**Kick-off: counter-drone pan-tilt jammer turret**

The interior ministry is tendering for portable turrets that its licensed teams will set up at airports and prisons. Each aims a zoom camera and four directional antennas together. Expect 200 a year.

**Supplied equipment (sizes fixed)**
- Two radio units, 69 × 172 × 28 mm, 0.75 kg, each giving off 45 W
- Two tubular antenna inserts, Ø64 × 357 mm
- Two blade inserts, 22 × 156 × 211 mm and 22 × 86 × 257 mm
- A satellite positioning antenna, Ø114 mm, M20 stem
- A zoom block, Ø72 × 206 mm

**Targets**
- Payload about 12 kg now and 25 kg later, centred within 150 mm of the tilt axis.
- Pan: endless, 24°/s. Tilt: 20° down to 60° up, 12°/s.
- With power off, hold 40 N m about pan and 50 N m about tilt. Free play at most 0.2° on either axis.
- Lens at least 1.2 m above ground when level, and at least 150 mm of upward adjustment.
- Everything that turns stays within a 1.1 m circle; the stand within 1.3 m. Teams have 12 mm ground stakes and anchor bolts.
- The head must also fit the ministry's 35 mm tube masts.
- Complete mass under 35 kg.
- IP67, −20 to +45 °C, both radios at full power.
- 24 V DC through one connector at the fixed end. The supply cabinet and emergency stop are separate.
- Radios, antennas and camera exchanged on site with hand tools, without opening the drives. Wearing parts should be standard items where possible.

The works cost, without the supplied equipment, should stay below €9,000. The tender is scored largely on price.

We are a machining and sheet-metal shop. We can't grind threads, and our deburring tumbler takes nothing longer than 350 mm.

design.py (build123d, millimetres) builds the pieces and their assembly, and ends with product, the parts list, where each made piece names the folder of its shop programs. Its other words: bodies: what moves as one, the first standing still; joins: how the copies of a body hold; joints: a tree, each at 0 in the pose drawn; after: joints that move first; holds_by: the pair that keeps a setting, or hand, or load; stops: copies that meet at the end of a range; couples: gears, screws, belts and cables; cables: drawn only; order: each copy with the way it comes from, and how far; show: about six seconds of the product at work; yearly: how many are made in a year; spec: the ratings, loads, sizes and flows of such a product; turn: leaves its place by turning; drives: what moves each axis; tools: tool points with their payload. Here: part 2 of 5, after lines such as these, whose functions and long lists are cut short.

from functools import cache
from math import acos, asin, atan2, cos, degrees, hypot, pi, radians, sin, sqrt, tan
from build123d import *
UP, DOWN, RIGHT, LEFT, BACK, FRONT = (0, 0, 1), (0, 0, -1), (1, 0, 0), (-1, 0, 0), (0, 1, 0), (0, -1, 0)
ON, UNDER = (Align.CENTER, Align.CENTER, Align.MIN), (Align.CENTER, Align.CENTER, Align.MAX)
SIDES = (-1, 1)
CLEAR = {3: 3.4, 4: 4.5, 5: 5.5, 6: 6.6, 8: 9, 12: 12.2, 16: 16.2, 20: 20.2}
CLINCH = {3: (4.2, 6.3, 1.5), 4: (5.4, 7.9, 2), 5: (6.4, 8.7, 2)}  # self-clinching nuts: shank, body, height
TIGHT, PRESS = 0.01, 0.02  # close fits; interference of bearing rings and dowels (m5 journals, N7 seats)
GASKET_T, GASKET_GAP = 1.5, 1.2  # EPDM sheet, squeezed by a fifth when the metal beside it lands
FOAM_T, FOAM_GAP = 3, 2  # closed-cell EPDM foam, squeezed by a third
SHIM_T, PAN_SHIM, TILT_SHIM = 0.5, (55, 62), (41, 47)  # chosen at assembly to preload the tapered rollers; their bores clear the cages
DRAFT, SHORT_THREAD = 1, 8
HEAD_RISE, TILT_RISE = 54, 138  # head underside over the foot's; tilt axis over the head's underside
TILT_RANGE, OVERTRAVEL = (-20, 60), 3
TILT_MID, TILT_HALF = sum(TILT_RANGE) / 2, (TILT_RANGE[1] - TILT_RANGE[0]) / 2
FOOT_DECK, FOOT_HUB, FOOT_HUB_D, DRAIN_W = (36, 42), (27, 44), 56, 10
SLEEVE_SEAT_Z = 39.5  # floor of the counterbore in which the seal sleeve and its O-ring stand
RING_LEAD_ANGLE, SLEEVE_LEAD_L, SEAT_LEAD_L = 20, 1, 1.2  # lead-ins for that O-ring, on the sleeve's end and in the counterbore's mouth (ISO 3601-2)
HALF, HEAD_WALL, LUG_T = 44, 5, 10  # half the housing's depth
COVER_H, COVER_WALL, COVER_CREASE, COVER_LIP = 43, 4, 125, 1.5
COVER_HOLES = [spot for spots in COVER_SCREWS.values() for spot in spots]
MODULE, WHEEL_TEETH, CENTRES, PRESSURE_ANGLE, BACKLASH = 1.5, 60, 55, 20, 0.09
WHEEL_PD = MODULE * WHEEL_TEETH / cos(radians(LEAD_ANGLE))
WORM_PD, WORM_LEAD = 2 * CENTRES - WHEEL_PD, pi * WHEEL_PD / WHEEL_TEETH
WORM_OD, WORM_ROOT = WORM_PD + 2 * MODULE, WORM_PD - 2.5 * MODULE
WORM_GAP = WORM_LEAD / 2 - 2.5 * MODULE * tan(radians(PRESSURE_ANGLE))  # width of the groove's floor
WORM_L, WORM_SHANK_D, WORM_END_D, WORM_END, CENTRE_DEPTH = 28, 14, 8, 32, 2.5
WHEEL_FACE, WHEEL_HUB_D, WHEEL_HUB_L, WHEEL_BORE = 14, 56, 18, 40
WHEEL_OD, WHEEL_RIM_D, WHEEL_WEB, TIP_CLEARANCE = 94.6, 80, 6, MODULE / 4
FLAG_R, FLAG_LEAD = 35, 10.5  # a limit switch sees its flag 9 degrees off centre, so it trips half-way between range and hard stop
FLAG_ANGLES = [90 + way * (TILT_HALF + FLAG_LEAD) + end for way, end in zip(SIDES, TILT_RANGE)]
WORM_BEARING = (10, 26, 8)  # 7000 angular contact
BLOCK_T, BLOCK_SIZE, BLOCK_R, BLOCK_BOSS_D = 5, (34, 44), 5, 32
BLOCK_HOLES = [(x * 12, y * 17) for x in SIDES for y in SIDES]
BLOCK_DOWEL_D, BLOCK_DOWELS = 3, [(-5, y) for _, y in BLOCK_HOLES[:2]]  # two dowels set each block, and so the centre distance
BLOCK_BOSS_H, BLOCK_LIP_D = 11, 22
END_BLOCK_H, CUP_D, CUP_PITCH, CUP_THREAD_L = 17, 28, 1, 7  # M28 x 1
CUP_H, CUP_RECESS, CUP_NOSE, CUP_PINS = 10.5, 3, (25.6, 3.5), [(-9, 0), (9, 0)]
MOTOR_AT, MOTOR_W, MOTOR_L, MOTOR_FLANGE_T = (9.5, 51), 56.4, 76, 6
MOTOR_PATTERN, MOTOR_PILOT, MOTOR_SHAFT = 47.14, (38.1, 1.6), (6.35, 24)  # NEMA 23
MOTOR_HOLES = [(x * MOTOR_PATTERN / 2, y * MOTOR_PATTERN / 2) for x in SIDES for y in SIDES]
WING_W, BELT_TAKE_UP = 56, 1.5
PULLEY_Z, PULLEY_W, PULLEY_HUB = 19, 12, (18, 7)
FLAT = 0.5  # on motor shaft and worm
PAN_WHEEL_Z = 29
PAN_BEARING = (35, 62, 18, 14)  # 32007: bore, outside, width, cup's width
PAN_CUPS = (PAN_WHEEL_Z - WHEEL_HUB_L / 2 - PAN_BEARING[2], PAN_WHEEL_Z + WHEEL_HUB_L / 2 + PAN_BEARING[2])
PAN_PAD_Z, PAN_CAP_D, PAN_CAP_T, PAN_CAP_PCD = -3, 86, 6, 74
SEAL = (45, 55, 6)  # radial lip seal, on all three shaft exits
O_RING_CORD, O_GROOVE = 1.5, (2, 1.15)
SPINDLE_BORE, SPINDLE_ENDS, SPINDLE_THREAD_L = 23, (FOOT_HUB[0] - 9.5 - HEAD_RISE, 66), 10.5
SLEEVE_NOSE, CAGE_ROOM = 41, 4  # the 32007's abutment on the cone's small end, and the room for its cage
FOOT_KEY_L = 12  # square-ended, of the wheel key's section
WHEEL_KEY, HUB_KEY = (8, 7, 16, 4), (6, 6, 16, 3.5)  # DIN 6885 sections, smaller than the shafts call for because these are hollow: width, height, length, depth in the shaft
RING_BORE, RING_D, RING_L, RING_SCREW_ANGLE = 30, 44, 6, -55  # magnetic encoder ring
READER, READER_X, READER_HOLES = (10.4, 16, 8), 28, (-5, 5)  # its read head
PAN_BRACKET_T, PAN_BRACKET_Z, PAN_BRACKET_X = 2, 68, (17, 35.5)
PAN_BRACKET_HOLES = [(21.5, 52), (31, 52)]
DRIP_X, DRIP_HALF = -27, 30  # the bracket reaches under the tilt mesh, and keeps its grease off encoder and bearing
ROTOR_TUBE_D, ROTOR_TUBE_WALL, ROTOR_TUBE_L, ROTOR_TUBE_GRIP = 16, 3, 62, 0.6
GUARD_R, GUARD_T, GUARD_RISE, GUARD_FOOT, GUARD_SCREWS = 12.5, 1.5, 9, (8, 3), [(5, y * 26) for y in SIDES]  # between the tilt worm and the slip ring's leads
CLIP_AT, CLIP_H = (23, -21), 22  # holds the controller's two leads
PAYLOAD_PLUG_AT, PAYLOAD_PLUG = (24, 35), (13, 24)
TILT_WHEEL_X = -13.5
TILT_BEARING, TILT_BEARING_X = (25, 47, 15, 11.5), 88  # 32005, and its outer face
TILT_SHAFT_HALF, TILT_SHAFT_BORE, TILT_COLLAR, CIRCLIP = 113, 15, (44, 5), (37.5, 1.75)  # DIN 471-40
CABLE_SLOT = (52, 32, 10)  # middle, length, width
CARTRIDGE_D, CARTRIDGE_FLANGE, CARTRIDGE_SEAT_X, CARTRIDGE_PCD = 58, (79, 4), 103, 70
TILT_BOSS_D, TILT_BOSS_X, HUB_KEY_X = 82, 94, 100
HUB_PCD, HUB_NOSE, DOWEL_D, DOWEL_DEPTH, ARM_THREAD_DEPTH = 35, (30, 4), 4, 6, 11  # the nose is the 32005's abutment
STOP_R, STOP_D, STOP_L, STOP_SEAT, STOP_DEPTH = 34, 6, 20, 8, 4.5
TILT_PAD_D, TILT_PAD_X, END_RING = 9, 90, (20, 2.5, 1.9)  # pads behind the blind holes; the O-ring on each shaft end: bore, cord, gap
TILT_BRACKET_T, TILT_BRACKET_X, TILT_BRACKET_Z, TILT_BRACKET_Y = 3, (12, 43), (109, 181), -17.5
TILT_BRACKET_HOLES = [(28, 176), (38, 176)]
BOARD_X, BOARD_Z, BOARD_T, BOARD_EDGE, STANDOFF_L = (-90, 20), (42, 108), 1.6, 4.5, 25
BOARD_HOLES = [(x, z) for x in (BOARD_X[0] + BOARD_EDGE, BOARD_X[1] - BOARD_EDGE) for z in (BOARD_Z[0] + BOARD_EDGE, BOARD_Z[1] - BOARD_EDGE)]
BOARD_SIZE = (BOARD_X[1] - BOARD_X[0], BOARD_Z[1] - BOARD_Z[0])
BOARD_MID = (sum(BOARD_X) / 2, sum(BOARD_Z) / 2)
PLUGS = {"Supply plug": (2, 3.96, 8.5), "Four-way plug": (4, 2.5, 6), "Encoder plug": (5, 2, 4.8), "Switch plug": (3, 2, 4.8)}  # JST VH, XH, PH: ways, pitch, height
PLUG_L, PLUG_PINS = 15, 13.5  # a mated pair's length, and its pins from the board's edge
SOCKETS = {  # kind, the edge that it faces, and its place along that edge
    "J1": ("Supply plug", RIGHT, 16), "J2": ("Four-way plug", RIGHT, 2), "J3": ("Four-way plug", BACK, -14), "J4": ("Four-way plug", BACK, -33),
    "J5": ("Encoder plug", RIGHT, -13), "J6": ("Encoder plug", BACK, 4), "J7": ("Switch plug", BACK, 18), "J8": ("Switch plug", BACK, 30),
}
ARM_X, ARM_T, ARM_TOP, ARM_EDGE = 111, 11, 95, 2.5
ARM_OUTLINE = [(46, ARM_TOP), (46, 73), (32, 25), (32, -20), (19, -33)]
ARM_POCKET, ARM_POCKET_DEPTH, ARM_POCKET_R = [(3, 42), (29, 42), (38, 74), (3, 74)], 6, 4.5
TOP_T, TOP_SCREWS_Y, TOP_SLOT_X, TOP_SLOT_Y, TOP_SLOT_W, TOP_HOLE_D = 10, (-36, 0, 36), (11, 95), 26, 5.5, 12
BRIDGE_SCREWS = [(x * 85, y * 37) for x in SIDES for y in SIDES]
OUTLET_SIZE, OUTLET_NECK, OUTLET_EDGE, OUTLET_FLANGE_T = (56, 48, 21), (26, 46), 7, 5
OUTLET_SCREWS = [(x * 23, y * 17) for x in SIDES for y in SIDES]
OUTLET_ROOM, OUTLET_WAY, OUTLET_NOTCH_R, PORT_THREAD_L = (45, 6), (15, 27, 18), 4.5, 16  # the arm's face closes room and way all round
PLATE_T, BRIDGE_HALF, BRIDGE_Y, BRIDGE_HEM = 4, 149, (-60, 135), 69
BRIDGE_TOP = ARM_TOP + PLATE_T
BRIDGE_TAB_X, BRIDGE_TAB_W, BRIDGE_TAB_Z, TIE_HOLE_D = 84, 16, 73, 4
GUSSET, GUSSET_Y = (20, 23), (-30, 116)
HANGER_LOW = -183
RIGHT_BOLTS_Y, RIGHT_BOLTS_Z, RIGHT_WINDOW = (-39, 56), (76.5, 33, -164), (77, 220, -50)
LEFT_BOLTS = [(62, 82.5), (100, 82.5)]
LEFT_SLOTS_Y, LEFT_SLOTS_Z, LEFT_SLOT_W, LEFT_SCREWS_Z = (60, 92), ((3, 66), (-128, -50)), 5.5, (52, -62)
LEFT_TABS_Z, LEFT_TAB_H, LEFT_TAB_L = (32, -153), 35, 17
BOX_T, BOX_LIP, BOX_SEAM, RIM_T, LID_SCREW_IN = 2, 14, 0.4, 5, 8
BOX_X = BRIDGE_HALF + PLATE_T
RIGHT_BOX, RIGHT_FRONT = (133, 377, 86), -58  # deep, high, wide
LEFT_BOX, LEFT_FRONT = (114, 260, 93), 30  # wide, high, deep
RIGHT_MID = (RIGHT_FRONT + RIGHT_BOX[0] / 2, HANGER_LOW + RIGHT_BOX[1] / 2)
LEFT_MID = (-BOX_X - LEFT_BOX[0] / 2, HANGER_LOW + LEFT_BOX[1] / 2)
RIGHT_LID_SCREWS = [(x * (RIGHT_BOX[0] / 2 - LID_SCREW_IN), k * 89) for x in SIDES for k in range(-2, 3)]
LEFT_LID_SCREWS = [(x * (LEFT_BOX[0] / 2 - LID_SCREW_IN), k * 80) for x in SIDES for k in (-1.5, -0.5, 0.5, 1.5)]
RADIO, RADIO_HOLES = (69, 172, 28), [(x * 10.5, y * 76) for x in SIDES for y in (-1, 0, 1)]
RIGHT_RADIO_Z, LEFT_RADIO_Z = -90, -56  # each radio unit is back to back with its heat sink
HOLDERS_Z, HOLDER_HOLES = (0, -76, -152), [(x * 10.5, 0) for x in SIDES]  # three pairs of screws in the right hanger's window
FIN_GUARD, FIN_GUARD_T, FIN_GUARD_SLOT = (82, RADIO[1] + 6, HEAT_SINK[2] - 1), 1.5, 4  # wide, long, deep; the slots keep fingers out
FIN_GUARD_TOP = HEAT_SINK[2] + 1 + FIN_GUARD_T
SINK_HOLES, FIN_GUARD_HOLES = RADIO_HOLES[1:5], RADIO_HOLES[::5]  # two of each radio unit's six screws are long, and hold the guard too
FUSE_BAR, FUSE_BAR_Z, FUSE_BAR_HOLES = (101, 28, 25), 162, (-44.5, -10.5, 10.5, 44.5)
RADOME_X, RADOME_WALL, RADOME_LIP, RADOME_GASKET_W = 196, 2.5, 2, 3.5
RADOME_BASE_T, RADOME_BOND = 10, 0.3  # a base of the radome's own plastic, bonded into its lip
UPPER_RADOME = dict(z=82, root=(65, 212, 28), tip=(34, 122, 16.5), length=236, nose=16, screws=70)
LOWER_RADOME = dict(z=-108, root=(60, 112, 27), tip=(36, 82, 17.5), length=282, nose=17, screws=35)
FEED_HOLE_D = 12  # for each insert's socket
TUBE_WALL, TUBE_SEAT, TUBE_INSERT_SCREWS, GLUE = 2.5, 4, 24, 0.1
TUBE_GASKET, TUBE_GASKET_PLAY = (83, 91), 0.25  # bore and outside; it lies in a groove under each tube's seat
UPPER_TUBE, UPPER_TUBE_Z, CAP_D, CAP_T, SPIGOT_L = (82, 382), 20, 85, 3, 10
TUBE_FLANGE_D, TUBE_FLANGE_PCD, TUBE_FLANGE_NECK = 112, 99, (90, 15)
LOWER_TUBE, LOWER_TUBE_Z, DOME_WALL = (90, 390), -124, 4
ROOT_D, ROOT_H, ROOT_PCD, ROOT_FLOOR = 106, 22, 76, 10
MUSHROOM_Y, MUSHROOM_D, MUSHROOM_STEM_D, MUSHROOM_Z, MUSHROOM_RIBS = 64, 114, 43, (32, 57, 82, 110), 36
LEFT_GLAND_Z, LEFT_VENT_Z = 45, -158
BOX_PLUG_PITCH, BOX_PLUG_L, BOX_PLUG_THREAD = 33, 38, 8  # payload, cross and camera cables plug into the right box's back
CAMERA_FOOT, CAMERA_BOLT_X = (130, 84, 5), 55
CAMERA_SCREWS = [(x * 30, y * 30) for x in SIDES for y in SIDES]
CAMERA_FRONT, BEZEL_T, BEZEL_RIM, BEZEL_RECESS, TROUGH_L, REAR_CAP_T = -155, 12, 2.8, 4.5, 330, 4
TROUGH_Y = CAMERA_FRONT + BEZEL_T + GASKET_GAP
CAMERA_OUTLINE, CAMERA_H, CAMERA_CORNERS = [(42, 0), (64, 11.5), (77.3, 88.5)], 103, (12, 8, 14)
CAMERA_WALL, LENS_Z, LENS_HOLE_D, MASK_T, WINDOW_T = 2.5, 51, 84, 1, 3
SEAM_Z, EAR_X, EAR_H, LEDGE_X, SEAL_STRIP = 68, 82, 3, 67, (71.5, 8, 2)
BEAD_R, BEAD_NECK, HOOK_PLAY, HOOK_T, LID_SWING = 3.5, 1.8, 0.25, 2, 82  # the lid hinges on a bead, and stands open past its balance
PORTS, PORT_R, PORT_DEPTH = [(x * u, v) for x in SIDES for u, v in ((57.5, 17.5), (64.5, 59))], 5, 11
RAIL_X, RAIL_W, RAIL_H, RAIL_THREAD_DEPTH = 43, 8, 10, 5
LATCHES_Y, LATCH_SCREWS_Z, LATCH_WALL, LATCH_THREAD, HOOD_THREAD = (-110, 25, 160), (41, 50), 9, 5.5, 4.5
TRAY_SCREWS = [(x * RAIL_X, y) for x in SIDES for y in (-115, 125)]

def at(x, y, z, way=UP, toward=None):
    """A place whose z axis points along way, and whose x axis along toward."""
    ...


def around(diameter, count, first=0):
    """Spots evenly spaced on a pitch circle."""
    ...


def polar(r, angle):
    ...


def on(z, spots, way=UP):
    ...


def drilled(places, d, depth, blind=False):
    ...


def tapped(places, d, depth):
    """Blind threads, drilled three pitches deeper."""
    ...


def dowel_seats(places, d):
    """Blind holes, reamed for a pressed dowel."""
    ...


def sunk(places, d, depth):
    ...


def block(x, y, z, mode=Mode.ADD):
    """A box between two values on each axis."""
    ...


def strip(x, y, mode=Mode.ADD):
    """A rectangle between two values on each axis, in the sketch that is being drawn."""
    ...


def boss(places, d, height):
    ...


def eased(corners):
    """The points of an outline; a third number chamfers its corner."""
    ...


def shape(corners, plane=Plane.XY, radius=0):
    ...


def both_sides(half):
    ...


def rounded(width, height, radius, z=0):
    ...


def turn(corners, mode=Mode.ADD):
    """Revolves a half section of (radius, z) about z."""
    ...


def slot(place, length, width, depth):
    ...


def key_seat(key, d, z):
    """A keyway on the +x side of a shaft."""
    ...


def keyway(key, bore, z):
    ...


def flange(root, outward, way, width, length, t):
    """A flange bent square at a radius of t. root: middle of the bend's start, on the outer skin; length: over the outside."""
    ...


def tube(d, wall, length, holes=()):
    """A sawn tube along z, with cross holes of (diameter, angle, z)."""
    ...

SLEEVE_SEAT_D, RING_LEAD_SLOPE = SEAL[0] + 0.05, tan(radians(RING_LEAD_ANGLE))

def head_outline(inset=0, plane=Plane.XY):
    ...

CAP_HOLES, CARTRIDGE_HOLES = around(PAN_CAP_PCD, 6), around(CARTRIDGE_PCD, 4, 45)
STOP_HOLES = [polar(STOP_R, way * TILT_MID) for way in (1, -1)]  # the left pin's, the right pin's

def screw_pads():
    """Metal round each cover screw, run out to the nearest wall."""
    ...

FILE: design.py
def make_cover_gasket():
    with BuildPart() as part:
        with BuildSketch():
            add(head_outline())
            add(head_outline(HEAD_WALL), mode=Mode.SUBTRACT)
            add(screw_pads())
            add(head_outline(COVER_LIP + 0.2), mode=Mode.INTERSECT)
        extrude(amount=GASKET_T)
        drilled(on(GASKET_T, COVER_HOLES), CLEAR[4], GASKET_T)
    return part.part


# Worm drive
def tooth_gap(z):
    """What the worm's thread sweeps out of the wheel at height z."""
    r, reach = WHEEL_PD / 2, WORM_OD / 2 + TIP_CLEARANCE

    def flank(rho, way):
        """The furthest angle that the thread reaches at that radius, as worm and wheel roll together."""
        limit, angles = acos(min(1, (CENTRES - sqrt(reach**2 - z**2)) / rho)), []
        for a in [limit * k / 100 for k in range(-100, 101)]:
            u = CENTRES - rho * cos(a)
            half = WORM_LEAD / 4 + BACKLASH / 2 - (hypot(u, z) - WORM_PD / 2) * tan(radians(PRESSURE_ANGLE))
            angles.append(way * (a * r - rho * sin(a) + WORM_LEAD * atan2(z, u) / (2 * pi)) + half)
        return polar(rho, degrees(way * max(angles) / r))

    root, rim = CENTRES - sqrt(reach**2 - z**2) + 0.2, WHEEL_OD / 2 + 0.2
    near, far = ([flank(root + (rim - root) * k / 5, way) for k in range(6)] for way in SIDES)
    with BuildSketch(Plane.XY.offset(z)) as sketch:
        with BuildLine():
            Spline(near)
            Line(near[-1], far[-1])
            Spline(far[::-1])
            Line(far[0], near[0])
        make_face()
    return sketch.sketch


FLAGS = on(WHEEL_FACE / 2, [polar(FLAG_R, angle) for angle in FLAG_ANGLES])


def make_worm_wheel():
    """A bronze wheel whose throat wraps the worm, so that the flanks touch along a line."""
    bore, hub, l, face, rim, tip = WHEEL_BORE / 2, WHEEL_HUB_D / 2, WHEEL_HUB_L / 2, WHEEL_FACE / 2, WHEEL_RIM_D / 2, WHEEL_OD / 2
    with BuildPart() as gap:
        loft([tooth_gap(k * (face + 0.2) / 3) for k in range(-3, 4)])
    with BuildPart() as part:
        turn([(bore, l, 0.5), (hub, l), (hub, face), (tip, face), (tip, -face), (rim, -face), (rim, face - WHEEL_WEB, 1), (hub, face - WHEEL_WEB, 1), (hub, -l), (bore, -l, 0.5)])
        Torus(CENTRES, WORM_ROOT / 2 + TIP_CLEARANCE, mode=Mode.SUBTRACT)
        with PolarLocations(0, WHEEL_TEETH, 180 / WHEEL_TEETH):
            add(gap.part, mode=Mode.SUBTRACT)
        keyway(WHEEL_KEY, WHEEL_BORE, (-WHEEL_HUB_L, WHEEL_HUB_L))
        drilled(FLAGS, 5, WHEEL_WEB)  # for the limit flags of the tilt axis
    return part.part


def worm_profile(stock=0):
    journal, shank, tip, end = (WORM_BEARING[0] + TIGHT) / 2 + stock, WORM_SHANK_D / 2, WORM_OD / 2, WORM_END_D / 2 - TIGHT + stock
    seat, top, l = HALF + WORM_BEARING[2], HALF + WORM_END, WORM_L / 2
    upper = [(0, top), (end, top, 0.5 + stock), (end, seat + 1), (journal, seat + 1, 0.3 + stock), (journal, HALF), (shank, HALF, 0.3), (shank, l + 2), (tip, l - 2)]
    return upper + [(tip, 2 - l), (shank, -l - 2), (shank, -HALF, 0.3), (journal, -HALF), (journal, -seat - 0.5, 0.5 + stock), (0, -seat - 0.5)]


WORM_FLAT = (HALF + PULLEY_Z + PULLEY_W / 2, HALF + WORM_END)


def make_worm():
    """Its flanks are chased, hardened and then polished, not ground"""
    rise = 2.5 * MODULE
    spread = WORM_GAP / 2 + rise * tan(radians(PRESSURE_ANGLE))
    groove = [(WORM_ROOT / 2, -WORM_GAP / 2), (WORM_ROOT / 2 + rise, -spread), (WORM_ROOT / 2 + rise, spread), (WORM_ROOT / 2, WORM_GAP / 2)]
    with BuildPart() as one_turn:
        with BuildLine() as path:
            Helix(WORM_LEAD, WORM_LEAD, WORM_PD / 2)
        sweep(shape(groove, Plane.XZ), path.line, is_frenet=True)
    with BuildPart() as part:
        turn(worm_profile())
        for k in range(-4, 5):
            add(Pos(0, 0, (k - 0.5) * WORM_LEAD) * one_turn.part, mode=Mode.SUBTRACT)
        with Locations(at(0, 0, worm_profile()[0][1]), at(0, 0, worm_profile()[-1][1], DOWN)):
            Cone(0, CENTRE_DEPTH * tan(radians(30)), CENTRE_DEPTH, align=UNDER, mode=Mode.SUBTRACT)
        block((WORM_END_D / 2 - FLAT, WORM_END_D), (-WORM_END_D, WORM_END_D), WORM_FLAT, Mode.SUBTRACT)
    return part.part


def drive_plate_outline():
    (w, h), (x, y), half = BLOCK_SIZE, MOTOR_AT, WING_W / 2
    return shape([(x - half, -h / 2), (w / 2, -h / 2), (w / 2, y - half), (x + half, y - half), (x + half, y + half), (x - half, y + half)], radius=BLOCK_R)


MOTOR_SLOTS = [(MOTOR_AT[0] + x, MOTOR_AT[1] + y) for x, y in MOTOR_HOLES]


def make_drive_plate():
    """The worm's bearing block at the belt end; its wing carries the motor in slots that tension the belt."""
    seat, lip = (WORM_BEARING[1] - PRESS) / 2, BLOCK_LIP_D / 2
    with BuildPart() as part:
        extrude(drive_plate_outline(), BLOCK_T)
        boss([Pos()], BLOCK_BOSS_D, BLOCK_BOSS_H)
        turn([(0, 0), (seat + 0.5, 0), (seat, 0.5), (seat, WORM_BEARING[2]), (lip, WORM_BEARING[2]), (lip, BLOCK_BOSS_H), (0, BLOCK_BOSS_H)], Mode.SUBTRACT)
        drilled(on(BLOCK_T, BLOCK_HOLES), CLEAR[4], BLOCK_T)
        drilled(on(BLOCK_T, BLOCK_DOWELS), BLOCK_DOWEL_D + 2 * TIGHT, BLOCK_T)
        for spot, d in [(MOTOR_AT, MOTOR_PILOT[0] + 0.2), *[(spot, CLEAR[4]) for spot in MOTOR_SLOTS]]:
            slot(at(*spot, BLOCK_T, UP, BACK), d + BELT_TAKE_UP, d, BLOCK_T)
    return part.part


def make_end_block():
    seat, core, floor = WORM_BEARING[1] / 2, (CUP_D - CUP_PITCH) / 2, END_BLOCK_H - CUP_THREAD_L
    with BuildPart() as part:
        extrude(rounded(*BLOCK_SIZE, BLOCK_R), BLOCK_T)
        boss([Pos()], BLOCK_BOSS_D, END_BLOCK_H)
        turn([(0, 0), (seat + 0.5, 0), (seat, 0.5), (seat, WORM_BEARING[2]), (core, WORM_BEARING[2]), (core, floor), (CUP_D / 2, floor), (CUP_D / 2, END_BLOCK_H), (0, END_BLOCK_H)], Mode.SUBTRACT)
        drilled(on(BLOCK_T, BLOCK_HOLES), CLEAR[4], BLOCK_T)
        drilled(on(BLOCK_T, BLOCK_DOWELS), BLOCK_DOWEL_D + 2 * TIGHT, BLOCK_T)
    return part.part


CUP_PROFILE = [(0, CUP_RECESS), (BLOCK_LIP_D / 2, CUP_RECESS), (BLOCK_LIP_D / 2, 0), (CUP_NOSE[0] / 2, 0, 0.3), (CUP_NOSE[0] / 2, CUP_NOSE[1]), (CUP_D / 2, CUP_NOSE[1], 0.7), (CUP_D / 2, CUP_H, 0.7), (0, CUP_H)]


def make_preload_cup():
    with BuildPart() as part:
        turn(CUP_PROFILE)
        drilled(on(CUP_H, CUP_PINS), 3, 4, blind=True)  # for a pin spanner
    return part.part


# Pan joint
def spindle_profile(stock=0):
    (low, high), bore, l = SPINDLE_ENDS, SPINDLE_BORE / 2, WHEEL_HUB_L / 2
    journal, seat, ring = (PAN_BEARING[0] + PRESS) / 2 + stock, WHEEL_BORE / 2 - TIGHT + stock, RING_BORE / 2 - TIGHT
    step, pilot = PAN_CUPS[1] + 1, PAN_BEARING[0] / 2 - TIGHT
    upper = [(bore, high, 0.5), (ring, high, 0.5), (ring, step), (journal, step, 0.8 + stock), (journal, PAN_WHEEL_Z + l), (seat, PAN_WHEEL_Z + l, 0.5 + stock)]
    return upper + [(seat, PAN_WHEEL_Z - l, 0.5 + stock), (journal, PAN_WHEEL_Z - l), (journal, PAN_CUPS[0]), (pilot, PAN_CUPS[0] - 1), (pilot, low, 1), (bore, low, 0.5)]


FOOT_KEY_Z = (FOOT_HUB[0] + SLEEVE_SEAT_Z) / 2 - HEAD_RISE
FOOT_KEYWAY = (*WHEEL_KEY[:2], FOOT_KEY_L + WHEEL_KEY[0], WHEEL_KEY[3])
SPINDLE_KEYS = [(WHEEL_KEY, WHEEL_BORE, PAN_WHEEL_Z), (FOOT_KEYWAY, PAN_BEARING[0], FOOT_KEY_Z)]


def make_pan_spindle():
    with BuildPart() as part:
        turn(spindle_profile())
        for key, d, z in SPINDLE_KEYS:
            key_seat(key, d, z)
    return part.part


SLEEVE_L = PAN_CUPS[0] + HEAD_RISE - SLEEVE_SEAT_Z
SLEEVE_GROOVE_R = SEAL[0] / 2 - O_GROOVE[1]  # for the O-ring that seals it in the foot, outside the keyway
SLEEVE_RING_Z = FOOT_HUB[1] - SEAT_LEAD_L - SLEEVE_SEAT_Z - O_GROOVE[0] / 2  # the groove lies wholly below the counterbore's lead-in
SLEEVE_GROOVE = [SLEEVE_RING_Z + way * O_GROOVE[0] / 2 for way in SIDES]
SLEEVE_PROFILE = [
    (PAN_BEARING[0] / 2 + 0.02, SLEEVE_L, 0.5), (SLEEVE_NOSE / 2, SLEEVE_L), (SLEEVE_NOSE / 2, SLEEVE_L - CAGE_ROOM), (SEAL[0] / 2, SLEEVE_L - CAGE_ROOM, 1),
    (SEAL[0] / 2, SLEEVE_GROOVE[1]), (SLEEVE_GROOVE_R, SLEEVE_GROOVE[1]), (SLEEVE_GROOVE_R, SLEEVE_GROOVE[0]), (SEAL[0] / 2, SLEEVE_GROOVE[0]),
    (SEAL[0] / 2, SLEEVE_LEAD_L), (SEAL[0] / 2 - SLEEVE_LEAD_L * RING_LEAD_SLOPE, 0), (PAN_BEARING[0] / 2 + 0.02, 0, 0.5),
]


def make_seal_sleeve():
    with BuildPart() as part:
        turn(SLEEVE_PROFILE)
    return part.part


def o_groove(d, z):
    """The corners of an O-ring's groove in a spigot, going toward -z."""
    (width, depth), r = O_GROOVE, d / 2 - 0.02
    return [(r, z + width / 2), (d / 2 - depth, z + width / 2), (d / 2 - depth, z - width / 2), (r, z - width / 2)]


PAN_SPIGOT_L = PAN_CUPS[0] - SHIM_T - PAN_PAD_Z
PAN_RING_Z, PAN_CAP_LIP_R = PAN_CAP_T + 2.2, 26
PAN_CAGE_Z = PAN_CAP_T + PAN_SPIGOT_L + SHIM_T - CAGE_ROOM
PAN_CAP_PROFILE = [
    (PAN_SHIM[0] / 2, PAN_CAP_T + PAN_SPIGOT_L), (PAN_BEARING[1] / 2 - 0.02, PAN_CAP_T + PAN_SPIGOT_L, 0.5), *o_groove(PAN_BEARING[1], PAN_RING_Z), (PAN_BEARING[1] / 2 - 0.02, PAN_CAP_T),
    (PAN_CAP_D / 2, PAN_CAP_T), (PAN_CAP_D / 2, 0, 0.5), (SEAL[1] / 2, 0, 0.5), (SEAL[1] / 2, SEAL[2]), (PAN_CAP_LIP_R, SEAL[2]),
    (PAN_CAP_LIP_R, PAN_CAGE_Z), (PAN_SHIM[0] / 2, PAN_CAGE_Z),
]


def make_pan_cap():
    with BuildPart() as part:
        turn(PAN_CAP_PROFILE)
        sunk(on(0, CAP_HOLES, DOWN), 4, PAN_CAP_T)
    return part.part


PAN_READER_HOLES = [(READER_X, y) for y in READER_HOLES]
PAN_BRACKET_TOP = PAN_BRACKET_Z + PAN_BRACKET_T


def make_pan_sensor_bracket():
    """Holds the pan encoder's read head and the worm guard, and turns the slip ring's rotor by its tube."""
    t, (x0, x1) = PAN_BRACKET_T, PAN_BRACKET_X
    with BuildPart() as part:
        plan = [(x1, HALF - t), (x0, HALF - t), (x0, DRIP_HALF, 4), (DRIP_X, DRIP_HALF, 3), (DRIP_X, -DRIP_HALF, 3), (x1, -DRIP_HALF, 3)]
        extrude(shape(plan, Plane.XY.offset(PAN_BRACKET_Z)), t, dir=UP)
        drilled([at(0, 0, PAN_BRACKET_TOP)], ROTOR_TUBE_D - ROTOR_TUBE_GRIP, t)
        flange(((x0 + x1) / 2, HALF - t, PAN_BRACKET_TOP), BACK, DOWN, x1 - x0, PAN_BRACKET_TOP - PAN_BRACKET_HOLES[0][1] + 5, t)
        drilled(on(PAN_BRACKET_TOP, [*PAN_READER_HOLES, CLIP_AT, PAYLOAD_PLUG_AT, *GUARD_SCREWS]), CLEAR[3], t)
        drilled([at(x, HALF + t, z, BACK) for x, z in PAN_BRACKET_HOLES], CLEAR[3], t)
    return part.part


def make_rotor_tube():
    """A rubber hose: it turns the slip ring's rotor, and bends where the two ends are out of line."""
    return tube(ROTOR_TUBE_D, ROTOR_TUBE_WALL, ROTOR_TUBE_L)


def make_worm_guard():
    axis, edge, (width, t) = TILT_RISE - CENTRES, TILT_WHEEL_X + 4, GUARD_FOOT
    with BuildPart() as part:
        with BuildSketch(Plane.XZ):
            with Locations((TILT_WHEEL_X, axis)):
                Circle(GUARD_R + GUARD_T)
            strip((edge, GUARD_R), (PAN_BRACKET_TOP, axis + GUARD_RISE), Mode.INTERSECT)
        extrude(amount=DRIP_HALF, both=True)
        for x, y in GUARD_SCREWS:
            block((edge, x + width / 2), (y - width / 2, y + width / 2), (PAN_BRACKET_TOP, PAN_BRACKET_TOP + t))
        drilled([at(TILT_WHEEL_X, DRIP_HALF, axis, BACK)], 2 * GUARD_R, 2 * DRIP_HALF)
        drilled(on(PAN_BRACKET_TOP + t, GUARD_SCREWS), CLEAR[3], t)
    return part.part


# Tilt joint
WHEEL_SIDES = (TILT_WHEEL_X - WHEEL_HUB_L / 2, TILT_WHEEL_X + WHEEL_HUB_L / 2)
TILT_SHOULDER = TILT_BEARING_X - TILT_BEARING[2]
SHAFT_KEYS = [(WHEEL_KEY, WHEEL_BORE, TILT_WHEEL_X), *[(HUB_KEY, TILT_BEARING[0], x * HUB_KEY_X) for x in SIDES]]
CIRCLIP_GROOVE = (WHEEL_SIDES[0] - CIRCLIP[1] - 0.1, WHEEL_SIDES[0])


def tilt_shaft_profile(stock=0):
    end, bore, step, (left, right) = TILT_SHAFT_HALF, TILT_SHAFT_BORE / 2, TILT_SHOULDER, WHEEL_SIDES
    journal, body, seat, collar = (TILT_BEARING[0] + PRESS) / 2 + stock, RING_BORE / 2 - TIGHT, WHEEL_BORE / 2 - TIGHT + stock, TILT_COLLAR[0] / 2
    upper = [(bore, end, 0.8), (journal, end, 0.8 + stock), (journal, step), (body, step, 0.5), (body, right + TILT_COLLAR[1]), (collar, right + TILT_COLLAR[1], 0.5), (collar, right), (seat, right)]
    groove = [(seat, left), (CIRCLIP[0] / 2, left), (CIRCLIP[0] / 2, CIRCLIP_GROOVE[0]), (seat, CIRCLIP_GROOVE[0])]
    return upper + groove + [(seat, left - 6, 0.8 + stock), (body, left - 6), (body, -step, 0.5), (journal, -step), (journal, -end, 0.8 + stock), (bore, -end, 0.8)]


def make_tilt_shaft():
    with BuildPart() as part:
        turn(tilt_shaft_profile())
        for key, d, z in SHAFT_KEYS:
            key_seat(key, d, z)
        slot(at(0, -RING_BORE / 2, CABLE_SLOT[0], FRONT, UP), *CABLE_SLOT[1:], RING_BORE / 2)
    return part.part


CARTRIDGE_FACE = CARTRIDGE_SEAT_X + CARTRIDGE_FLANGE[1]
CARTRIDGE_RING_X = CARTRIDGE_SEAT_X - 5
CARTRIDGE_PROFILE = [
    (SEAL[1] / 2, CARTRIDGE_FACE, 0.5), (CARTRIDGE_FLANGE[0] / 2, CARTRIDGE_FACE, 0.5), (CARTRIDGE_FLANGE[0] / 2, CARTRIDGE_SEAT_X), (CARTRIDGE_D / 2 - 0.02, CARTRIDGE_SEAT_X),
    *o_groove(CARTRIDGE_D, CARTRIDGE_RING_X), (CARTRIDGE_D / 2 - 0.02, TILT_SHOULDER + 2, 1), ((TILT_BEARING[1] - PRESS) / 2, TILT_SHOULDER + 2, 0.5), ((TILT_BEARING[1] - PRESS) / 2, TILT_BEARING_X + SHIM_T),
    (TILT_SHIM[0] / 2, TILT_BEARING_X + SHIM_T), (TILT_SHIM[0] / 2, TILT_BEARING_X + 3), (SEAL[0] / 2 + 1, TILT_BEARING_X + 3), (SEAL[0] / 2 + 1, CARTRIDGE_FACE - SEAL[2]), (SEAL[1] / 2, CARTRIDGE_FACE - SEAL[2]),
]


def make_tilt_cartridge():
    with BuildPart() as part:
        turn(CARTRIDGE_PROFILE)
        drilled(on(CARTRIDGE_FACE, CARTRIDGE_HOLES), CLEAR[4], CARTRIDGE_FLANGE[1])
        drilled(on(CARTRIDGE_FACE, STOP_HOLES), STOP_D - PRESS, CARTRIDGE_FLANGE[1])  # one for each side's stop pin
    return part.part


HUB_HOLES, HUB_DOWEL = around(HUB_PCD, 6, 30), (-HUB_PCD / 2, 0)
HUB_PROFILE = [
    (TILT_BEARING[0] / 2, ARM_X, 0.5), (SEAL[0] / 2, ARM_X, 0.5), (SEAL[0] / 2, TILT_BEARING_X + HUB_NOSE[1], 1),
    (HUB_NOSE[0] / 2, TILT_BEARING_X + HUB_NOSE[1]), (HUB_NOSE[0] / 2, TILT_BEARING_X), (TILT_BEARING[0] / 2, TILT_BEARING_X, 0.5),
]


def make_tilt_hub():
    with BuildPart() as part:
        turn(HUB_PROFILE)
        keyway(HUB_KEY, TILT_BEARING[0], (TILT_BEARING_X, ARM_X))
        tapped(on(ARM_X, HUB_HOLES), 5, ARM_THREAD_DEPTH)
        dowel_seats(on(ARM_X, [HUB_DOWEL]), DOWEL_D)
    return part.part


TILT_BRACKET_FACE = TILT_BRACKET_X[0] + TILT_BRACKET_T
SWITCHES = [(-FLAG_R * cos(radians(TILT_HALF)), TILT_RISE + way * FLAG_R * sin(radians(TILT_HALF))) for way in SIDES]


def make_tilt_sensor_bracket():
    """Holds the tilt encoder's read head and both limit switches."""
    t, (x0, x1), (z0, z1) = TILT_BRACKET_T, TILT_BRACKET_X, TILT_BRACKET_Z
    with BuildPart() as part:
        block((x0, x0 + t), (t - HALF, TILT_BRACKET_Y), (z0, z1))
        flange((x0, t - HALF, (z0 + z1) / 2), FRONT, RIGHT, z1 - z0, x1 - x0, t)
        drilled([at(x0, y, z, LEFT) for y, z in SWITCHES], 8, t)
        drilled([at(x0, -READER_X, TILT_RISE + z, LEFT) for z in READER_HOLES], CLEAR[3], t)
        drilled([at(x, -HALF - t, z, FRONT) for x, z in TILT_BRACKET_HOLES], CLEAR[4], t)
    return part.part


BOARD_SCREWS = [(x - BOARD_MID[0], z - BOARD_MID[1]) for x, z in BOARD_HOLES]


def make_controller():
    with BuildPart() as part:
        Box(*BOARD_SIZE, BOARD_T, align=ON)
        drilled(on(BOARD_T, BOARD_SCREWS), 3.2, BOARD_T)
        drilled(on(BOARD_T, [(BOARD_SIZE[0] / 2 - PLUG_PINS, SOCKETS["J1"][2] + way * PLUGS["Supply plug"][1] / 2) for way in SIDES]), 1.7, BOARD_T)
    return part.part


# Yoke. An arm lies with x up and z outward, as the hub does
def upright(points):
    return [(up, side) for side, up in points]


ARM_SCREWS = [(ARM_TOP - TOP_T / 2, y) for y in TOP_SCREWS_Y]
ARM_POCKETS = [upright([(way * side, up) for side, up in ARM_POCKET]) for way in SIDES]
SHAFT_PILOT = (TILT_BEARING[0] + 0.1, TILT_SHAFT_HALF - ARM_X + END_RING[2])


def stop_groove():
    """The cartridge's pin runs in this, and meets its ends just past the tilt range"""
    swing = TILT_HALF + OVERTRAVEL
    with BuildSketch() as sketch:
        SlotArc(CenterArc((0, 0), STOP_R, -swing, 2 * swing, mode=Mode.PRIVATE), STOP_D + 0.5)
    return sketch.sketch


def make_arm():
    with BuildPart() as part:
        extrude(shape(upright(both_sides(ARM_OUTLINE))), ARM_T, dir=UP)
        chamfer(part.faces().sort_by(Axis.Z)[-1].edges().sort_by(Axis.X)[:-1], ARM_EDGE)
        for pocket in ARM_POCKETS:
            extrude(shape(pocket, radius=ARM_POCKET_R), ARM_POCKET_DEPTH, dir=UP, mode=Mode.SUBTRACT)
        extrude(stop_groove(), STOP_DEPTH, dir=UP, mode=Mode.SUBTRACT)
        drilled([at(0, 0, 0, DOWN)], *SHAFT_PILOT)
        drilled([at(0, 0, ARM_T)], 16, ARM_T)
        drilled(on(ARM_T, HUB_HOLES + ARM_SCREWS), CLEAR[5], ARM_T)
        drilled(on(0, [HUB_DOWEL], DOWN), DOWEL_D + 0.1, DOWEL_DEPTH, blind=True)
        drilled(on(ARM_T, upright(OUTLET_SCREWS)), 3, ARM_T)
    return part.part


TOP_SLOTS = [(x * sum(TOP_SLOT_X) / 2, y * TOP_SLOT_Y) for x in SIDES for y in SIDES]
CAMERA_BOLTS = [(x * CAMERA_BOLT_X, y * TOP_SLOT_Y) for x in SIDES for y in SIDES]
TOP_THREADS = [at(x * ARM_X, y, TOP_T / 2, (x, 0, 0)) for x in SIDES for y in TOP_SCREWS_Y]


def make_top_plate():
    with BuildPart() as part:
        Box(2 * ARM_X, 2 * ARM_OUTLINE[0][0], TOP_T, align=ON)
        for place in on(TOP_T, TOP_SLOTS):
            slot(place, TOP_SLOT_X[1] - TOP_SLOT_X[0], TOP_SLOT_W, TOP_T)
        drilled([at(0, 0, TOP_T)], TOP_HOLE_D, TOP_T)
        drilled(on(TOP_T, BRIDGE_SCREWS), 5, TOP_T)
        tapped(TOP_THREADS, 5, ARM_THREAD_DEPTH)
    return part.part


def outlet_outline():
    (w, h, _), (neck, drop) = OUTLET_SIZE, OUTLET_NECK
    return shape(both_sides([(neck / 2, -drop), (neck / 2, -h / 2), (w / 2, -h / 2), (w / 2, h / 2)]), radius=4.5)


def outlet_notch(x, y):
    """Room for a screw's head, open to the corner."""
    reach = 10 - OUTLET_NOTCH_R
    return Pos(x + reach * x / abs(x), y + reach * y / abs(y)) * rounded(20, 20, OUTLET_NOTCH_R, OUTLET_FLANGE_T)


def outlet_way():
    width, drop, _ = OUTLET_WAY
    return Pos(0, (width / 2 - drop) / 2) * rounded(width, drop + width / 2, 5.5)

OUTLET_PORT = at(0, -OUTLET_NECK[1], OUTLET_SIZE[2] / 2, FRONT, DOWN)


def make_cable_outlet():
    w, h, t = OUTLET_SIZE
    with BuildPart() as part:
        extrude(outlet_outline(), t, dir=UP)
        for spot in OUTLET_SCREWS:
            extrude(outlet_notch(*spot), t, mode=Mode.SUBTRACT)
        extrude(shape([(h / 2, t), (h / 2 - OUTLET_EDGE, t), (h / 2, t - OUTLET_EDGE)], Plane.YZ), w, both=True, mode=Mode.SUBTRACT)
        drilled([at(0, 0, 0, DOWN)], *OUTLET_ROOM)
        extrude(outlet_way(), OUTLET_WAY[2], mode=Mode.SUBTRACT)
        tapped([OUTLET_PORT], 16, PORT_THREAD_L)
        drilled(on(t, OUTLET_SCREWS), CLEAR[3], t)
    return part.part


# Bridge and hangers; the bridge and the left hanger are drawn where they stand on the cradle
BRIDGE_HOLES = on(BRIDGE_TOP, BRIDGE_SCREWS + CAMERA_BOLTS) + [at(BRIDGE_HALF, y, RIGHT_BOLTS_Z[0], RIGHT) for y in RIGHT_BOLTS_Y] + [at(-BRIDGE_HALF, y, z, LEFT) for y, z in LEFT_BOLTS]


def make_bridge():
    t, (front, back) = PLATE_T, BRIDGE_Y
    with BuildPart() as part:
        block((2 * t - BRIDGE_HALF, BRIDGE_HALF - 2 * t), BRIDGE_Y, (ARM_TOP, BRIDGE_TOP))
        for x in SIDES:
            flange((x * (BRIDGE_HALF - 2 * t), (front + back) / 2, BRIDGE_TOP), (x, 0, 0), DOWN, back - front, BRIDGE_TOP - BRIDGE_HEM, t)
            flange((x * BRIDGE_TAB_X, back, BRIDGE_TOP), BACK, DOWN, BRIDGE_TAB_W, BRIDGE_TOP - BRIDGE_TAB_Z, t)
            drilled([at(x * BRIDGE_TAB_X, back + 2 * t, BRIDGE_TAB_Z + 8, BACK)], TIE_HOLE_D, t)  # for a cable tie
        drilled(BRIDGE_HOLES, CLEAR[5], t)
    return part.part


def make_gusset():
    w, h = GUSSET
    with BuildPart() as part:
        extrude(shape([(0, 0, PLATE_T + 1), (w, 0), (w, 3), (3, h), (0, h)]), PLATE_T, dir=UP)
    return part.part


RIGHT_BOLTS = [(y - RIGHT_MID[0], z - RIGHT_MID[1]) for z in RIGHT_BOLTS_Z for y in RIGHT_BOLTS_Y]  # on the box's base


def make_right_hanger():
    with BuildPart() as part:
        with BuildSketch():
            with Locations((0, (ARM_TOP + HANGER_LOW) / 2 - RIGHT_MID[1])):
                RectangleRounded(RIGHT_BOX[0], ARM_TOP - HANGER_LOW, 3)
            with Locations((0, RIGHT_WINDOW[2] - RIGHT_MID[1])):
                RectangleRounded(*RIGHT_WINDOW[:2], 5, mode=Mode.SUBTRACT)
        extrude(amount=PLATE_T)
        drilled(on(PLATE_T, RIGHT_BOLTS), CLEAR[5], PLATE_T)
    return part.part


def make_left_hanger():
    """Its slots let the left box be set lower."""
    t, back = PLATE_T, LEFT_FRONT + LEFT_BOX[2] - 5
    with BuildPart() as part:
        block((-BOX_X, -BRIDGE_HALF), (LEFT_FRONT, back), (HANGER_LOW, ARM_TOP))
        for z in LEFT_TABS_Z:
            flange((-BOX_X, back, z), BACK, RIGHT, LEFT_TAB_H, LEFT_TAB_L, t)
        for y in LEFT_SLOTS_Y:
            for low, high in LEFT_SLOTS_Z:
                slot(at(-BRIDGE_HALF, y, (low + high) / 2, RIGHT, UP), high - low, LEFT_SLOT_W, t)
        drilled([at(-BRIDGE_HALF, y, z, RIGHT) for y, z in LEFT_BOLTS], CLINCH[5][0], t)
    return part.part


# Side boxes
def folded_box(size):
    """A tray whose corner seams are welded shut and dressed; they are drawn open, as folded"""
    (w, l, h), t = size, BOX_T
    flat_w, flat_l, wall = w - 4 * t, l - 4 * t, (2 * t + BOX_SEAM, h)
    with BuildPart() as part:
        Box(flat_w, flat_l, t, align=ON)
        for way in SIDES:
            flange((way * flat_w / 2, 0, 0), (way, 0, 0), UP, flat_l, h, t)
            flange((0, way * flat_l / 2, 0), (0, way, 0), UP, flat_w, h, t)
            block((way * w / 2, way * (w / 2 - t)), (t + BOX_SEAM - l / 2, l / 2 - t - BOX_SEAM), wall)
            block((-w / 2, w / 2), (way * l / 2, way * (l / 2 - t)), wall)
    return part.part


def box_rim(size, screws):
    """The gasket's seat, welded in below the box's edge; the lid is screwed down until it lands on that edge"""
    with BuildPart() as part:
        extrude(rounded(size[0] - 2 * BOX_T, size[1] - 2 * BOX_T, 1), RIM_T)
        extrude(rounded(size[0] - 2 * BOX_LIP, size[1] - 2 * BOX_LIP, 3), RIM_T, mode=Mode.SUBTRACT)
        drilled(on(RIM_T, screws), 3, RIM_T)
    return part.part


def box_gasket(size, screws):
    with BuildPart() as part:
        extrude(rounded(size[0] - 2 * BOX_T - 0.5, size[1] - 2 * BOX_T - 0.5, 1), FOAM_T)
        extrude(rounded(size[0] - 2 * BOX_LIP, size[1] - 2 * BOX_LIP, 3), FOAM_T, mode=Mode.SUBTRACT)
        drilled(on(FOAM_T, screws), CLEAR[3], FOAM_T)
    return part.part


def box_lid(size, screws, ports=()):
    with BuildPart() as part:
        extrude(rounded(*size[:2], 3), BOX_T)
        drilled(on(BOX_T, screws), CLEAR[3], BOX_T)
        for d, spot in ports:
            drilled(on(BOX_T, [spot]), CLEAR[d], BOX_T)
    return part.part


def right_wall(way, z):
    """A place on the right box's front (-1) or back (1), in line with the radomes."""
    return at(way * RIGHT_BOX[0] / 2, z - RIGHT_MID[1], RADOME_X - BOX_X, (way, 0, 0))


INSERT_SCREWS_Z = [r["z"] + way * r["screws"] for r in (UPPER_RADOME, LOWER_RADOME) for way in (1, -1)]
BOX_PLUGS_Z = [INSERT_SCREWS_Z[1] + k * BOX_PLUG_PITCH for k in range(3)]
RIGHT_PORTS = [(12, right_wall(1, INSERT_SCREWS_Z[0])), *[(16, right_wall(1, z)) for z in BOX_PLUGS_Z]]  # vent and sockets; a driver reaches the upper insert's screws through them
DRIVER_HOLES = [right_wall(1, z) for z in INSERT_SCREWS_Z[2:]]  # for the lower insert's screws; the heat sink closes them
RIGHT_SINK = at(RIGHT_BOX[0] / 2, RIGHT_RADIO_Z - RIGHT_MID[1], RADOME_X - BOX_X, RIGHT, DOWN)  # on the back wall, which is left bare under it and under the radio unit
RIGHT_UNIT_SCREWS = [(x, z - RIGHT_MID[1]) for x, _ in HOLDER_HOLES for z in HOLDERS_Z] + [(x, FUSE_BAR_Z - RIGHT_MID[1]) for x in FUSE_BAR_HOLES]


def make_right_box():
    with BuildPart() as part:
        add(folded_box(RIGHT_BOX))
        drilled(on(BOX_T, RIGHT_BOLTS), CLEAR[5], BOX_T)
        drilled(on(BOX_T, RIGHT_UNIT_SCREWS), CLEAR[4], BOX_T)
        drilled([right_wall(-1, z) for z in INSERT_SCREWS_Z], CLEAR[5], BOX_T)
        drilled([right_wall(-1, r["z"]) for r in (UPPER_RADOME, LOWER_RADOME)], FEED_HOLE_D, BOX_T)
        drilled(DRIVER_HOLES, CLEAR[12], BOX_T)
        drilled([RIGHT_SINK * Pos(*spot) for spot in RADIO_HOLES], CLEAR[4], BOX_T)
        for d, place in RIGHT_PORTS:
            drilled([place], CLEAR[d], BOX_T)
    return part.part


def make_right_rim():
    return box_rim(RIGHT_BOX, RIGHT_LID_SCREWS)


def make_right_gasket():
    return box_gasket(RIGHT_BOX, RIGHT_LID_SCREWS)


def make_right_lid():
    return box_lid(RIGHT_BOX, RIGHT_LID_SCREWS)


FLANGE_HOLES, ROOT_HOLES = around(TUBE_FLANGE_PCD, 8, 22.5), around(ROOT_PCD, 4, 45)
TUBE_INSERT_HOLES = [(0, way * TUBE_INSERT_SCREWS) for way in SIDES]
LEFT_FLANGE_NUTS = [(x, y + UPPER_TUBE_Z - LEFT_MID[1]) for x, y in FLANGE_HOLES]
LEFT_ROOT_SCREWS = [(x, y + LOWER_TUBE_Z - LEFT_MID[1]) for x, y in ROOT_HOLES]
LEFT_INSERT_SCREWS = [(x, y + z - LEFT_MID[1]) for z in (UPPER_TUBE_Z, LOWER_TUBE_Z) for x, y in TUBE_INSERT_HOLES]
LEFT_HANGER_NUTS = [at(BOX_T - LEFT_BOX[0] / 2, z - LEFT_MID[1], y - LEFT_FRONT, RIGHT) for y in LEFT_SLOTS_Y for z in LEFT_SCREWS_Z]
LEFT_SINK = Pos(0, LEFT_RADIO_Z - LEFT_MID[1], BOX_T)  # on the lid, back to back with the radio unit
MUSHROOM = at(0, LEFT_BOX[1] / 2, MUSHROOM_Y - LEFT_FRONT, BACK)
LEFT_PORTS = [(16, (0, LEFT_GLAND_Z - LEFT_MID[1])), (12, (0, LEFT_VENT_Z - LEFT_MID[1]))]


def make_left_box():
    with BuildPart() as part:
        add(folded_box(LEFT_BOX))
        drilled(on(BOX_T, LEFT_FLANGE_NUTS), CLINCH[4][0], BOX_T)
        drilled(on(BOX_T, LEFT_ROOT_SCREWS), CLEAR[4], BOX_T)
        drilled(on(BOX_T, LEFT_INSERT_SCREWS), CLEAR[5], BOX_T)
        drilled(on(BOX_T, [(0, z - LEFT_MID[1]) for z in (UPPER_TUBE_Z, LOWER_TUBE_Z)]), FEED_HOLE_D, BOX_T)
        drilled(LEFT_HANGER_NUTS, CLINCH[5][0], BOX_T)
        drilled([MUSHROOM], CLEAR[20], BOX_T)
    return part.part


def make_left_rim():
    return box_rim(LEFT_BOX, LEFT_LID_SCREWS)


def make_left_gasket():
    return box_gasket(LEFT_BOX, LEFT_LID_SCREWS)


def make_left_lid():
    with BuildPart() as part:
        add(box_lid(LEFT_BOX, LEFT_LID_SCREWS, LEFT_PORTS))
        drilled([LEFT_SINK * Pos(*spot) for spot in RADIO_HOLES], CLEAR[4], BOX_T)
    return part.part


def make_fin_guard():
    """Drawn where it stands on its heat sink; air passes its slots, and fingers don't"""
    (w, l, h), t, top = FIN_GUARD, FIN_GUARD_T, FIN_GUARD_TOP
    flat_w, flat_l = w - 4 * t, l - 4 * t
    with BuildPart() as part:
        block((-flat_w / 2, flat_w / 2), (-flat_l / 2, flat_l / 2), (top - t, top))
        for way in SIDES:
            flange((way * flat_w / 2, 0, top), (way, 0, 0), DOWN, flat_l, h, t)
            flange((0, way * flat_l / 2, top), (0, way, 0), DOWN, flat_w, h, t)
        for x in [6.5 * k for k in range(-5, 6)]:
            for y in (-46, 0, 46):
                slot(at(x, y, top, UP, BACK), 42, FIN_GUARD_SLOT, t)
            slot(at(x, l / 2, top - h / 2 - 1, BACK, UP), 30, FIN_GUARD_SLOT, l)  # through both ends
        drilled(on(top, FIN_GUARD_HOLES), CLEAR[4], t)
    return part.part


# Radomes, z forward from the box
def grown(size, by):
    return size[0] + 2 * by, size[1] + 2 * by, size[2] + by


def radome_body(sizes, inset):
    """The outside of a tapered radome, or with inset the room in it."""
    step = RADOME_BASE_T - FOAM_GAP + RADOME_WALL - inset
    with BuildPart() as part:
        loft([rounded(*grown(sizes["root"], -inset), step), rounded(*grown(sizes["tip"], -inset), sizes["length"] - inset)], ruled=True)
        fillet(part.faces().sort_by(Axis.Z)[-1].edges(), sizes["nose"] - inset)
        extrude(rounded(*grown(sizes["root"], 0 if inset else RADOME_LIP)), step, taper=DRAFT)
    return part.part


def radome(sizes):
    with BuildPart() as part:
        add(radome_body(sizes, 0))
        add(radome_body(sizes, RADOME_WALL), mode=Mode.SUBTRACT)
    return part.part


def radome_gasket(sizes):
    with BuildPart() as part:
        extrude(rounded(*grown(sizes["root"], RADOME_GASKET_W - RADOME_BOND)), FOAM_T)
        extrude(rounded(*grown(sizes["root"], -RADOME_BOND)), FOAM_T, mode=Mode.SUBTRACT)
    return part.part


def radome_base(sizes):
    """Stands proud of the lip, and lands on the box when the gasket under the lip is squeezed."""
    with BuildPart() as part:
        extrude(rounded(*grown(sizes["root"], -RADOME_BOND)), RADOME_BASE_T)
        drilled(on(RADOME_BASE_T, [(0, way * sizes["screws"]) for way in SIDES]), CLEAR[5], RADOME_BASE_T)
        drilled([at(0, 0, RADOME_BASE_T)], FEED_HOLE_D, RADOME_BASE_T)
    return part.part


def make_upper_radome():
    return radome(UPPER_RADOME)


def make_lower_radome():
    return radome(LOWER_RADOME)


def make_upper_radome_base():
    return radome_base(UPPER_RADOME)


def make_lower_radome_base():
    return radome_base(LOWER_RADOME)


def make_upper_radome_gasket():
    return radome_gasket(UPPER_RADOME)


def make_lower_radome_gasket():
    return radome_gasket(LOWER_RADOME)


def make_upper_tube():
    return tube(UPPER_TUBE[0], TUBE_WALL, UPPER_TUBE[1])


def make_lower_tube():
    return tube(LOWER_TUBE[0], TUBE_WALL, LOWER_TUBE[1])


TUBE_FLANGE_PROFILE = [
    (FEED_HOLE_D / 2, TUBE_SEAT), (UPPER_TUBE[0] / 2 + GLUE, TUBE_SEAT), (UPPER_TUBE[0] / 2 + GLUE, TUBE_FLANGE_NECK[1], 0.5), (TUBE_FLANGE_NECK[0] / 2, TUBE_FLANGE_NECK[1], 1),
    (TUBE_FLANGE_NECK[0] / 2, TUBE_SEAT), (TUBE_FLANGE_D / 2, TUBE_SEAT, 0.5), (TUBE_FLANGE_D / 2, 0), (FEED_HOLE_D / 2, 0),
]
ROOT_PROFILE = [
    (FEED_HOLE_D / 2, ROOT_FLOOR), (LOWER_TUBE[0] / 2 + GLUE, ROOT_FLOOR), (LOWER_TUBE[0] / 2 + GLUE, ROOT_H, 0.5), (LOWER_TUBE[0] / 2 + 2, ROOT_H),
    (ROOT_D / 2, TUBE_SEAT), (ROOT_D / 2, 0), (FEED_HOLE_D / 2, 0),
]
ROOT_BULGE = 40


def gasket_groove():
    """Holds the gasket under a tube's seat; the metal on both sides of it lands on the box."""
    inner, outer = TUBE_GASKET[0] / 2 - TUBE_GASKET_PLAY, TUBE_GASKET[1] / 2 + TUBE_GASKET_PLAY
    turn([(inner, 0), (outer, 0), (outer, FOAM_GAP), (inner, FOAM_GAP)], Mode.SUBTRACT)


def make_tube_gasket():
    return tube(TUBE_GASKET[1], (TUBE_GASKET[1] - TUBE_GASKET[0]) / 2, FOAM_T)


def make_tube_flange():
    with BuildPart() as part:
        turn(TUBE_FLANGE_PROFILE)
        gasket_groove()
        drilled(on(TUBE_SEAT, FLANGE_HOLES), CLEAR[4], TUBE_SEAT)
        drilled(on(TUBE_SEAT, TUBE_INSERT_HOLES), CLEAR[5], TUBE_SEAT)
    return part.part


def root_shoulder():
    return RadiusArc(*eased(ROOT_PROFILE)[4:6], ROOT_BULGE, mode=Mode.PRIVATE)


def make_root_collar():
    points, shoulder = eased(ROOT_PROFILE), root_shoulder()
    with BuildPart() as part:
        with BuildSketch(Plane.XZ):
            with BuildLine():
                Polyline(points[5:] + points[:5])
                add(shoulder)
            make_face()
        revolve(axis=Axis.Z)
        gasket_groove()
        drilled(on(ROOT_FLOOR, ROOT_HOLES), 4, ROOT_FLOOR)
        drilled(on(ROOT_FLOOR, TUBE_INSERT_HOLES), CLEAR[5], ROOT_FLOOR)
    return part.part


def make_tube_cap():
    spigot = UPPER_TUBE[0] / 2 - TUBE_WALL - GLUE / 2
    with BuildPart() as part:
        turn([(0, CAP_T), (CAP_D / 2 - 0.1, CAP_T), (CAP_D / 2, 0), (spigot, 0), (spigot - 0.15, -SPIGOT_L), (spigot - 1.7, -SPIGOT_L), (spigot - 2, 0), (0, 0)])
        fillet(part.edges().group_by(Axis.Z)[-1].filter_by(GeomType.CIRCLE), 2)
    return part.part


def make_tube_dome():
    r, spigot = LOWER_TUBE[0] / 2, LOWER_TUBE[0] / 2 - TUBE_WALL - GLUE / 2
    inner = r - DOME_WALL
    with BuildPart() as part:
        with BuildSketch(Plane.XZ):
            with BuildLine():
                CenterArc((0, 0), r, 0, 90)
                Line((0, r), (0, inner))
                CenterArc((0, 0), inner, 0, 90)
                Polyline((inner, 0), (inner + 0.15, -SPIGOT_L), (spigot - 0.15, -SPIGOT_L), (spigot, 0), (r, 0))
            make_face()
        revolve(axis=Axis.Z)
    return part.part


# Camera housing; sections lie with y up and are drawn out along z, forward
def crowned(half, height, radii):
    """A section with straight sides under an arched top."""
    with BuildSketch() as sketch:
        with BuildLine():
            Polyline([(-x, y) for x, y in reversed(half)] + half)
            ThreePointArc(half[-1], (0, height), (-half[-1][0], half[-1][1]))
        make_face()
        for (x, y), radius in zip(half, radii):
            if radius:
                fillet([v for v in sketch.vertices() if hypot(abs(v.X) - x, v.Y - y) < 0.01], radius)
    return sketch.sketch


def camera_outline(inset=0):
    with BuildSketch() as sketch:
        add(crowned(CAMERA_OUTLINE, CAMERA_H, CAMERA_CORNERS))
        if inset:
            offset(amount=-inset)
    return sketch.sketch


BEAD_Z, LID_Z = SEAM_Z - EAR_H / 2, SEAM_Z + GASKET_GAP
WALL_SLOPE = degrees(atan2(CAMERA_OUTLINE[2][0] - CAMERA_OUTLINE[1][0], CAMERA_OUTLINE[2][1] - CAMERA_OUTLINE[1][1]))


def wall_x(z):
    return CAMERA_OUTLINE[1][0] + (z - CAMERA_OUTLINE[1][1]) * tan(radians(WALL_SLOPE))


def along(y):
    """Where a place on the camera, measured from the tilt axis, lies on its sections."""
    return TROUGH_Y + TROUGH_L - y


def on_wall(y, z):
    """A place on the trough's right wall: z outward, x backward, y up the wall."""
    return at(wall_x(z), z, along(y), (*polar(1, -WALL_SLOPE), 0), DOWN)


def port_lobes():
    """Metal for the end screws, run out to the walls."""
    with BuildSketch() as sketch:
        with Locations(*[Pos(x, y) * Rot(0, 0, degrees(atan2(y - SEAM_Z + 9, x))) * Pos(4, 0) for x, y in PORTS]):
            SlotCenterToCenter(8, 2 * PORT_R)
        add(camera_outline(1), mode=Mode.INTERSECT)
    return sketch.sketch


HOOK_R = BEAD_R + HOOK_PLAY + HOOK_T


def ledges(top):
    """The walls' inner edges, from the upper end screws up to the seals."""
    for x in SIDES:
        strip((x * LEDGE_X, x * (wall_x(PORTS[-1][1]) - 0.1)), (PORTS[-1][1], top))


def trough_section():
    with BuildSketch() as sketch:
        add(camera_outline())
        strip((HOOK_R + HOOK_PLAY - EAR_X, EAR_X), (SEAM_Z - EAR_H, SEAM_Z))
        strip((-EAR_X, 0), (BEAD_Z - BEAD_NECK / 2, BEAD_Z + BEAD_NECK / 2))
        add(camera_outline(CAMERA_WALL), mode=Mode.SUBTRACT)
        strip((-EAR_X, EAR_X), (SEAM_Z, CAMERA_H + 1), Mode.SUBTRACT)
        with Locations((-EAR_X, BEAD_Z)):
            Circle(BEAD_R)
        add(port_lobes())
        ledges(SEAM_Z)
        low, high = LATCH_SCREWS_Z[0] - 5, PORTS[-1][1]
        add(shape([(wall_x(z) - inset, z) for inset, z in ((1, low), (1, high), (LATCH_WALL, high), (LATCH_WALL, low))]))
        for x in SIDES:
            strip((x * RAIL_X - RAIL_W / 2, x * RAIL_X + RAIL_W / 2), (3.5, RAIL_H))
            strip((x * RAIL_X - x * RAIL_W / 2, x * RAIL_X), (1.5, RAIL_H))
    return sketch.sketch


LATCH_SCREWS = [on_wall(y, z) for y in LATCHES_Y for z in LATCH_SCREWS_Z]
TROUGH_THREADS = [at(x, RAIL_H, along(y), BACK) for x, y in TRAY_SCREWS]
TROUGH_HOLES = [at(x, CAMERA_WALL, along(y), BACK) for x, y in CAMERA_SCREWS]
TROUGH_PORTS = on(TROUGH_L, PORTS) + on(0, PORTS, DOWN)


def make_camera_trough():
    with BuildPart() as part:
        extrude(trough_section(), TROUGH_L)
        tapped(TROUGH_PORTS, 4, PORT_DEPTH)
        tapped(TROUGH_THREADS, 3, RAIL_THREAD_DEPTH)
        drilled(TROUGH_HOLES, CLEAR[4], CAMERA_WALL)
        tapped(LATCH_SCREWS, 3, LATCH_THREAD)
    return part.part
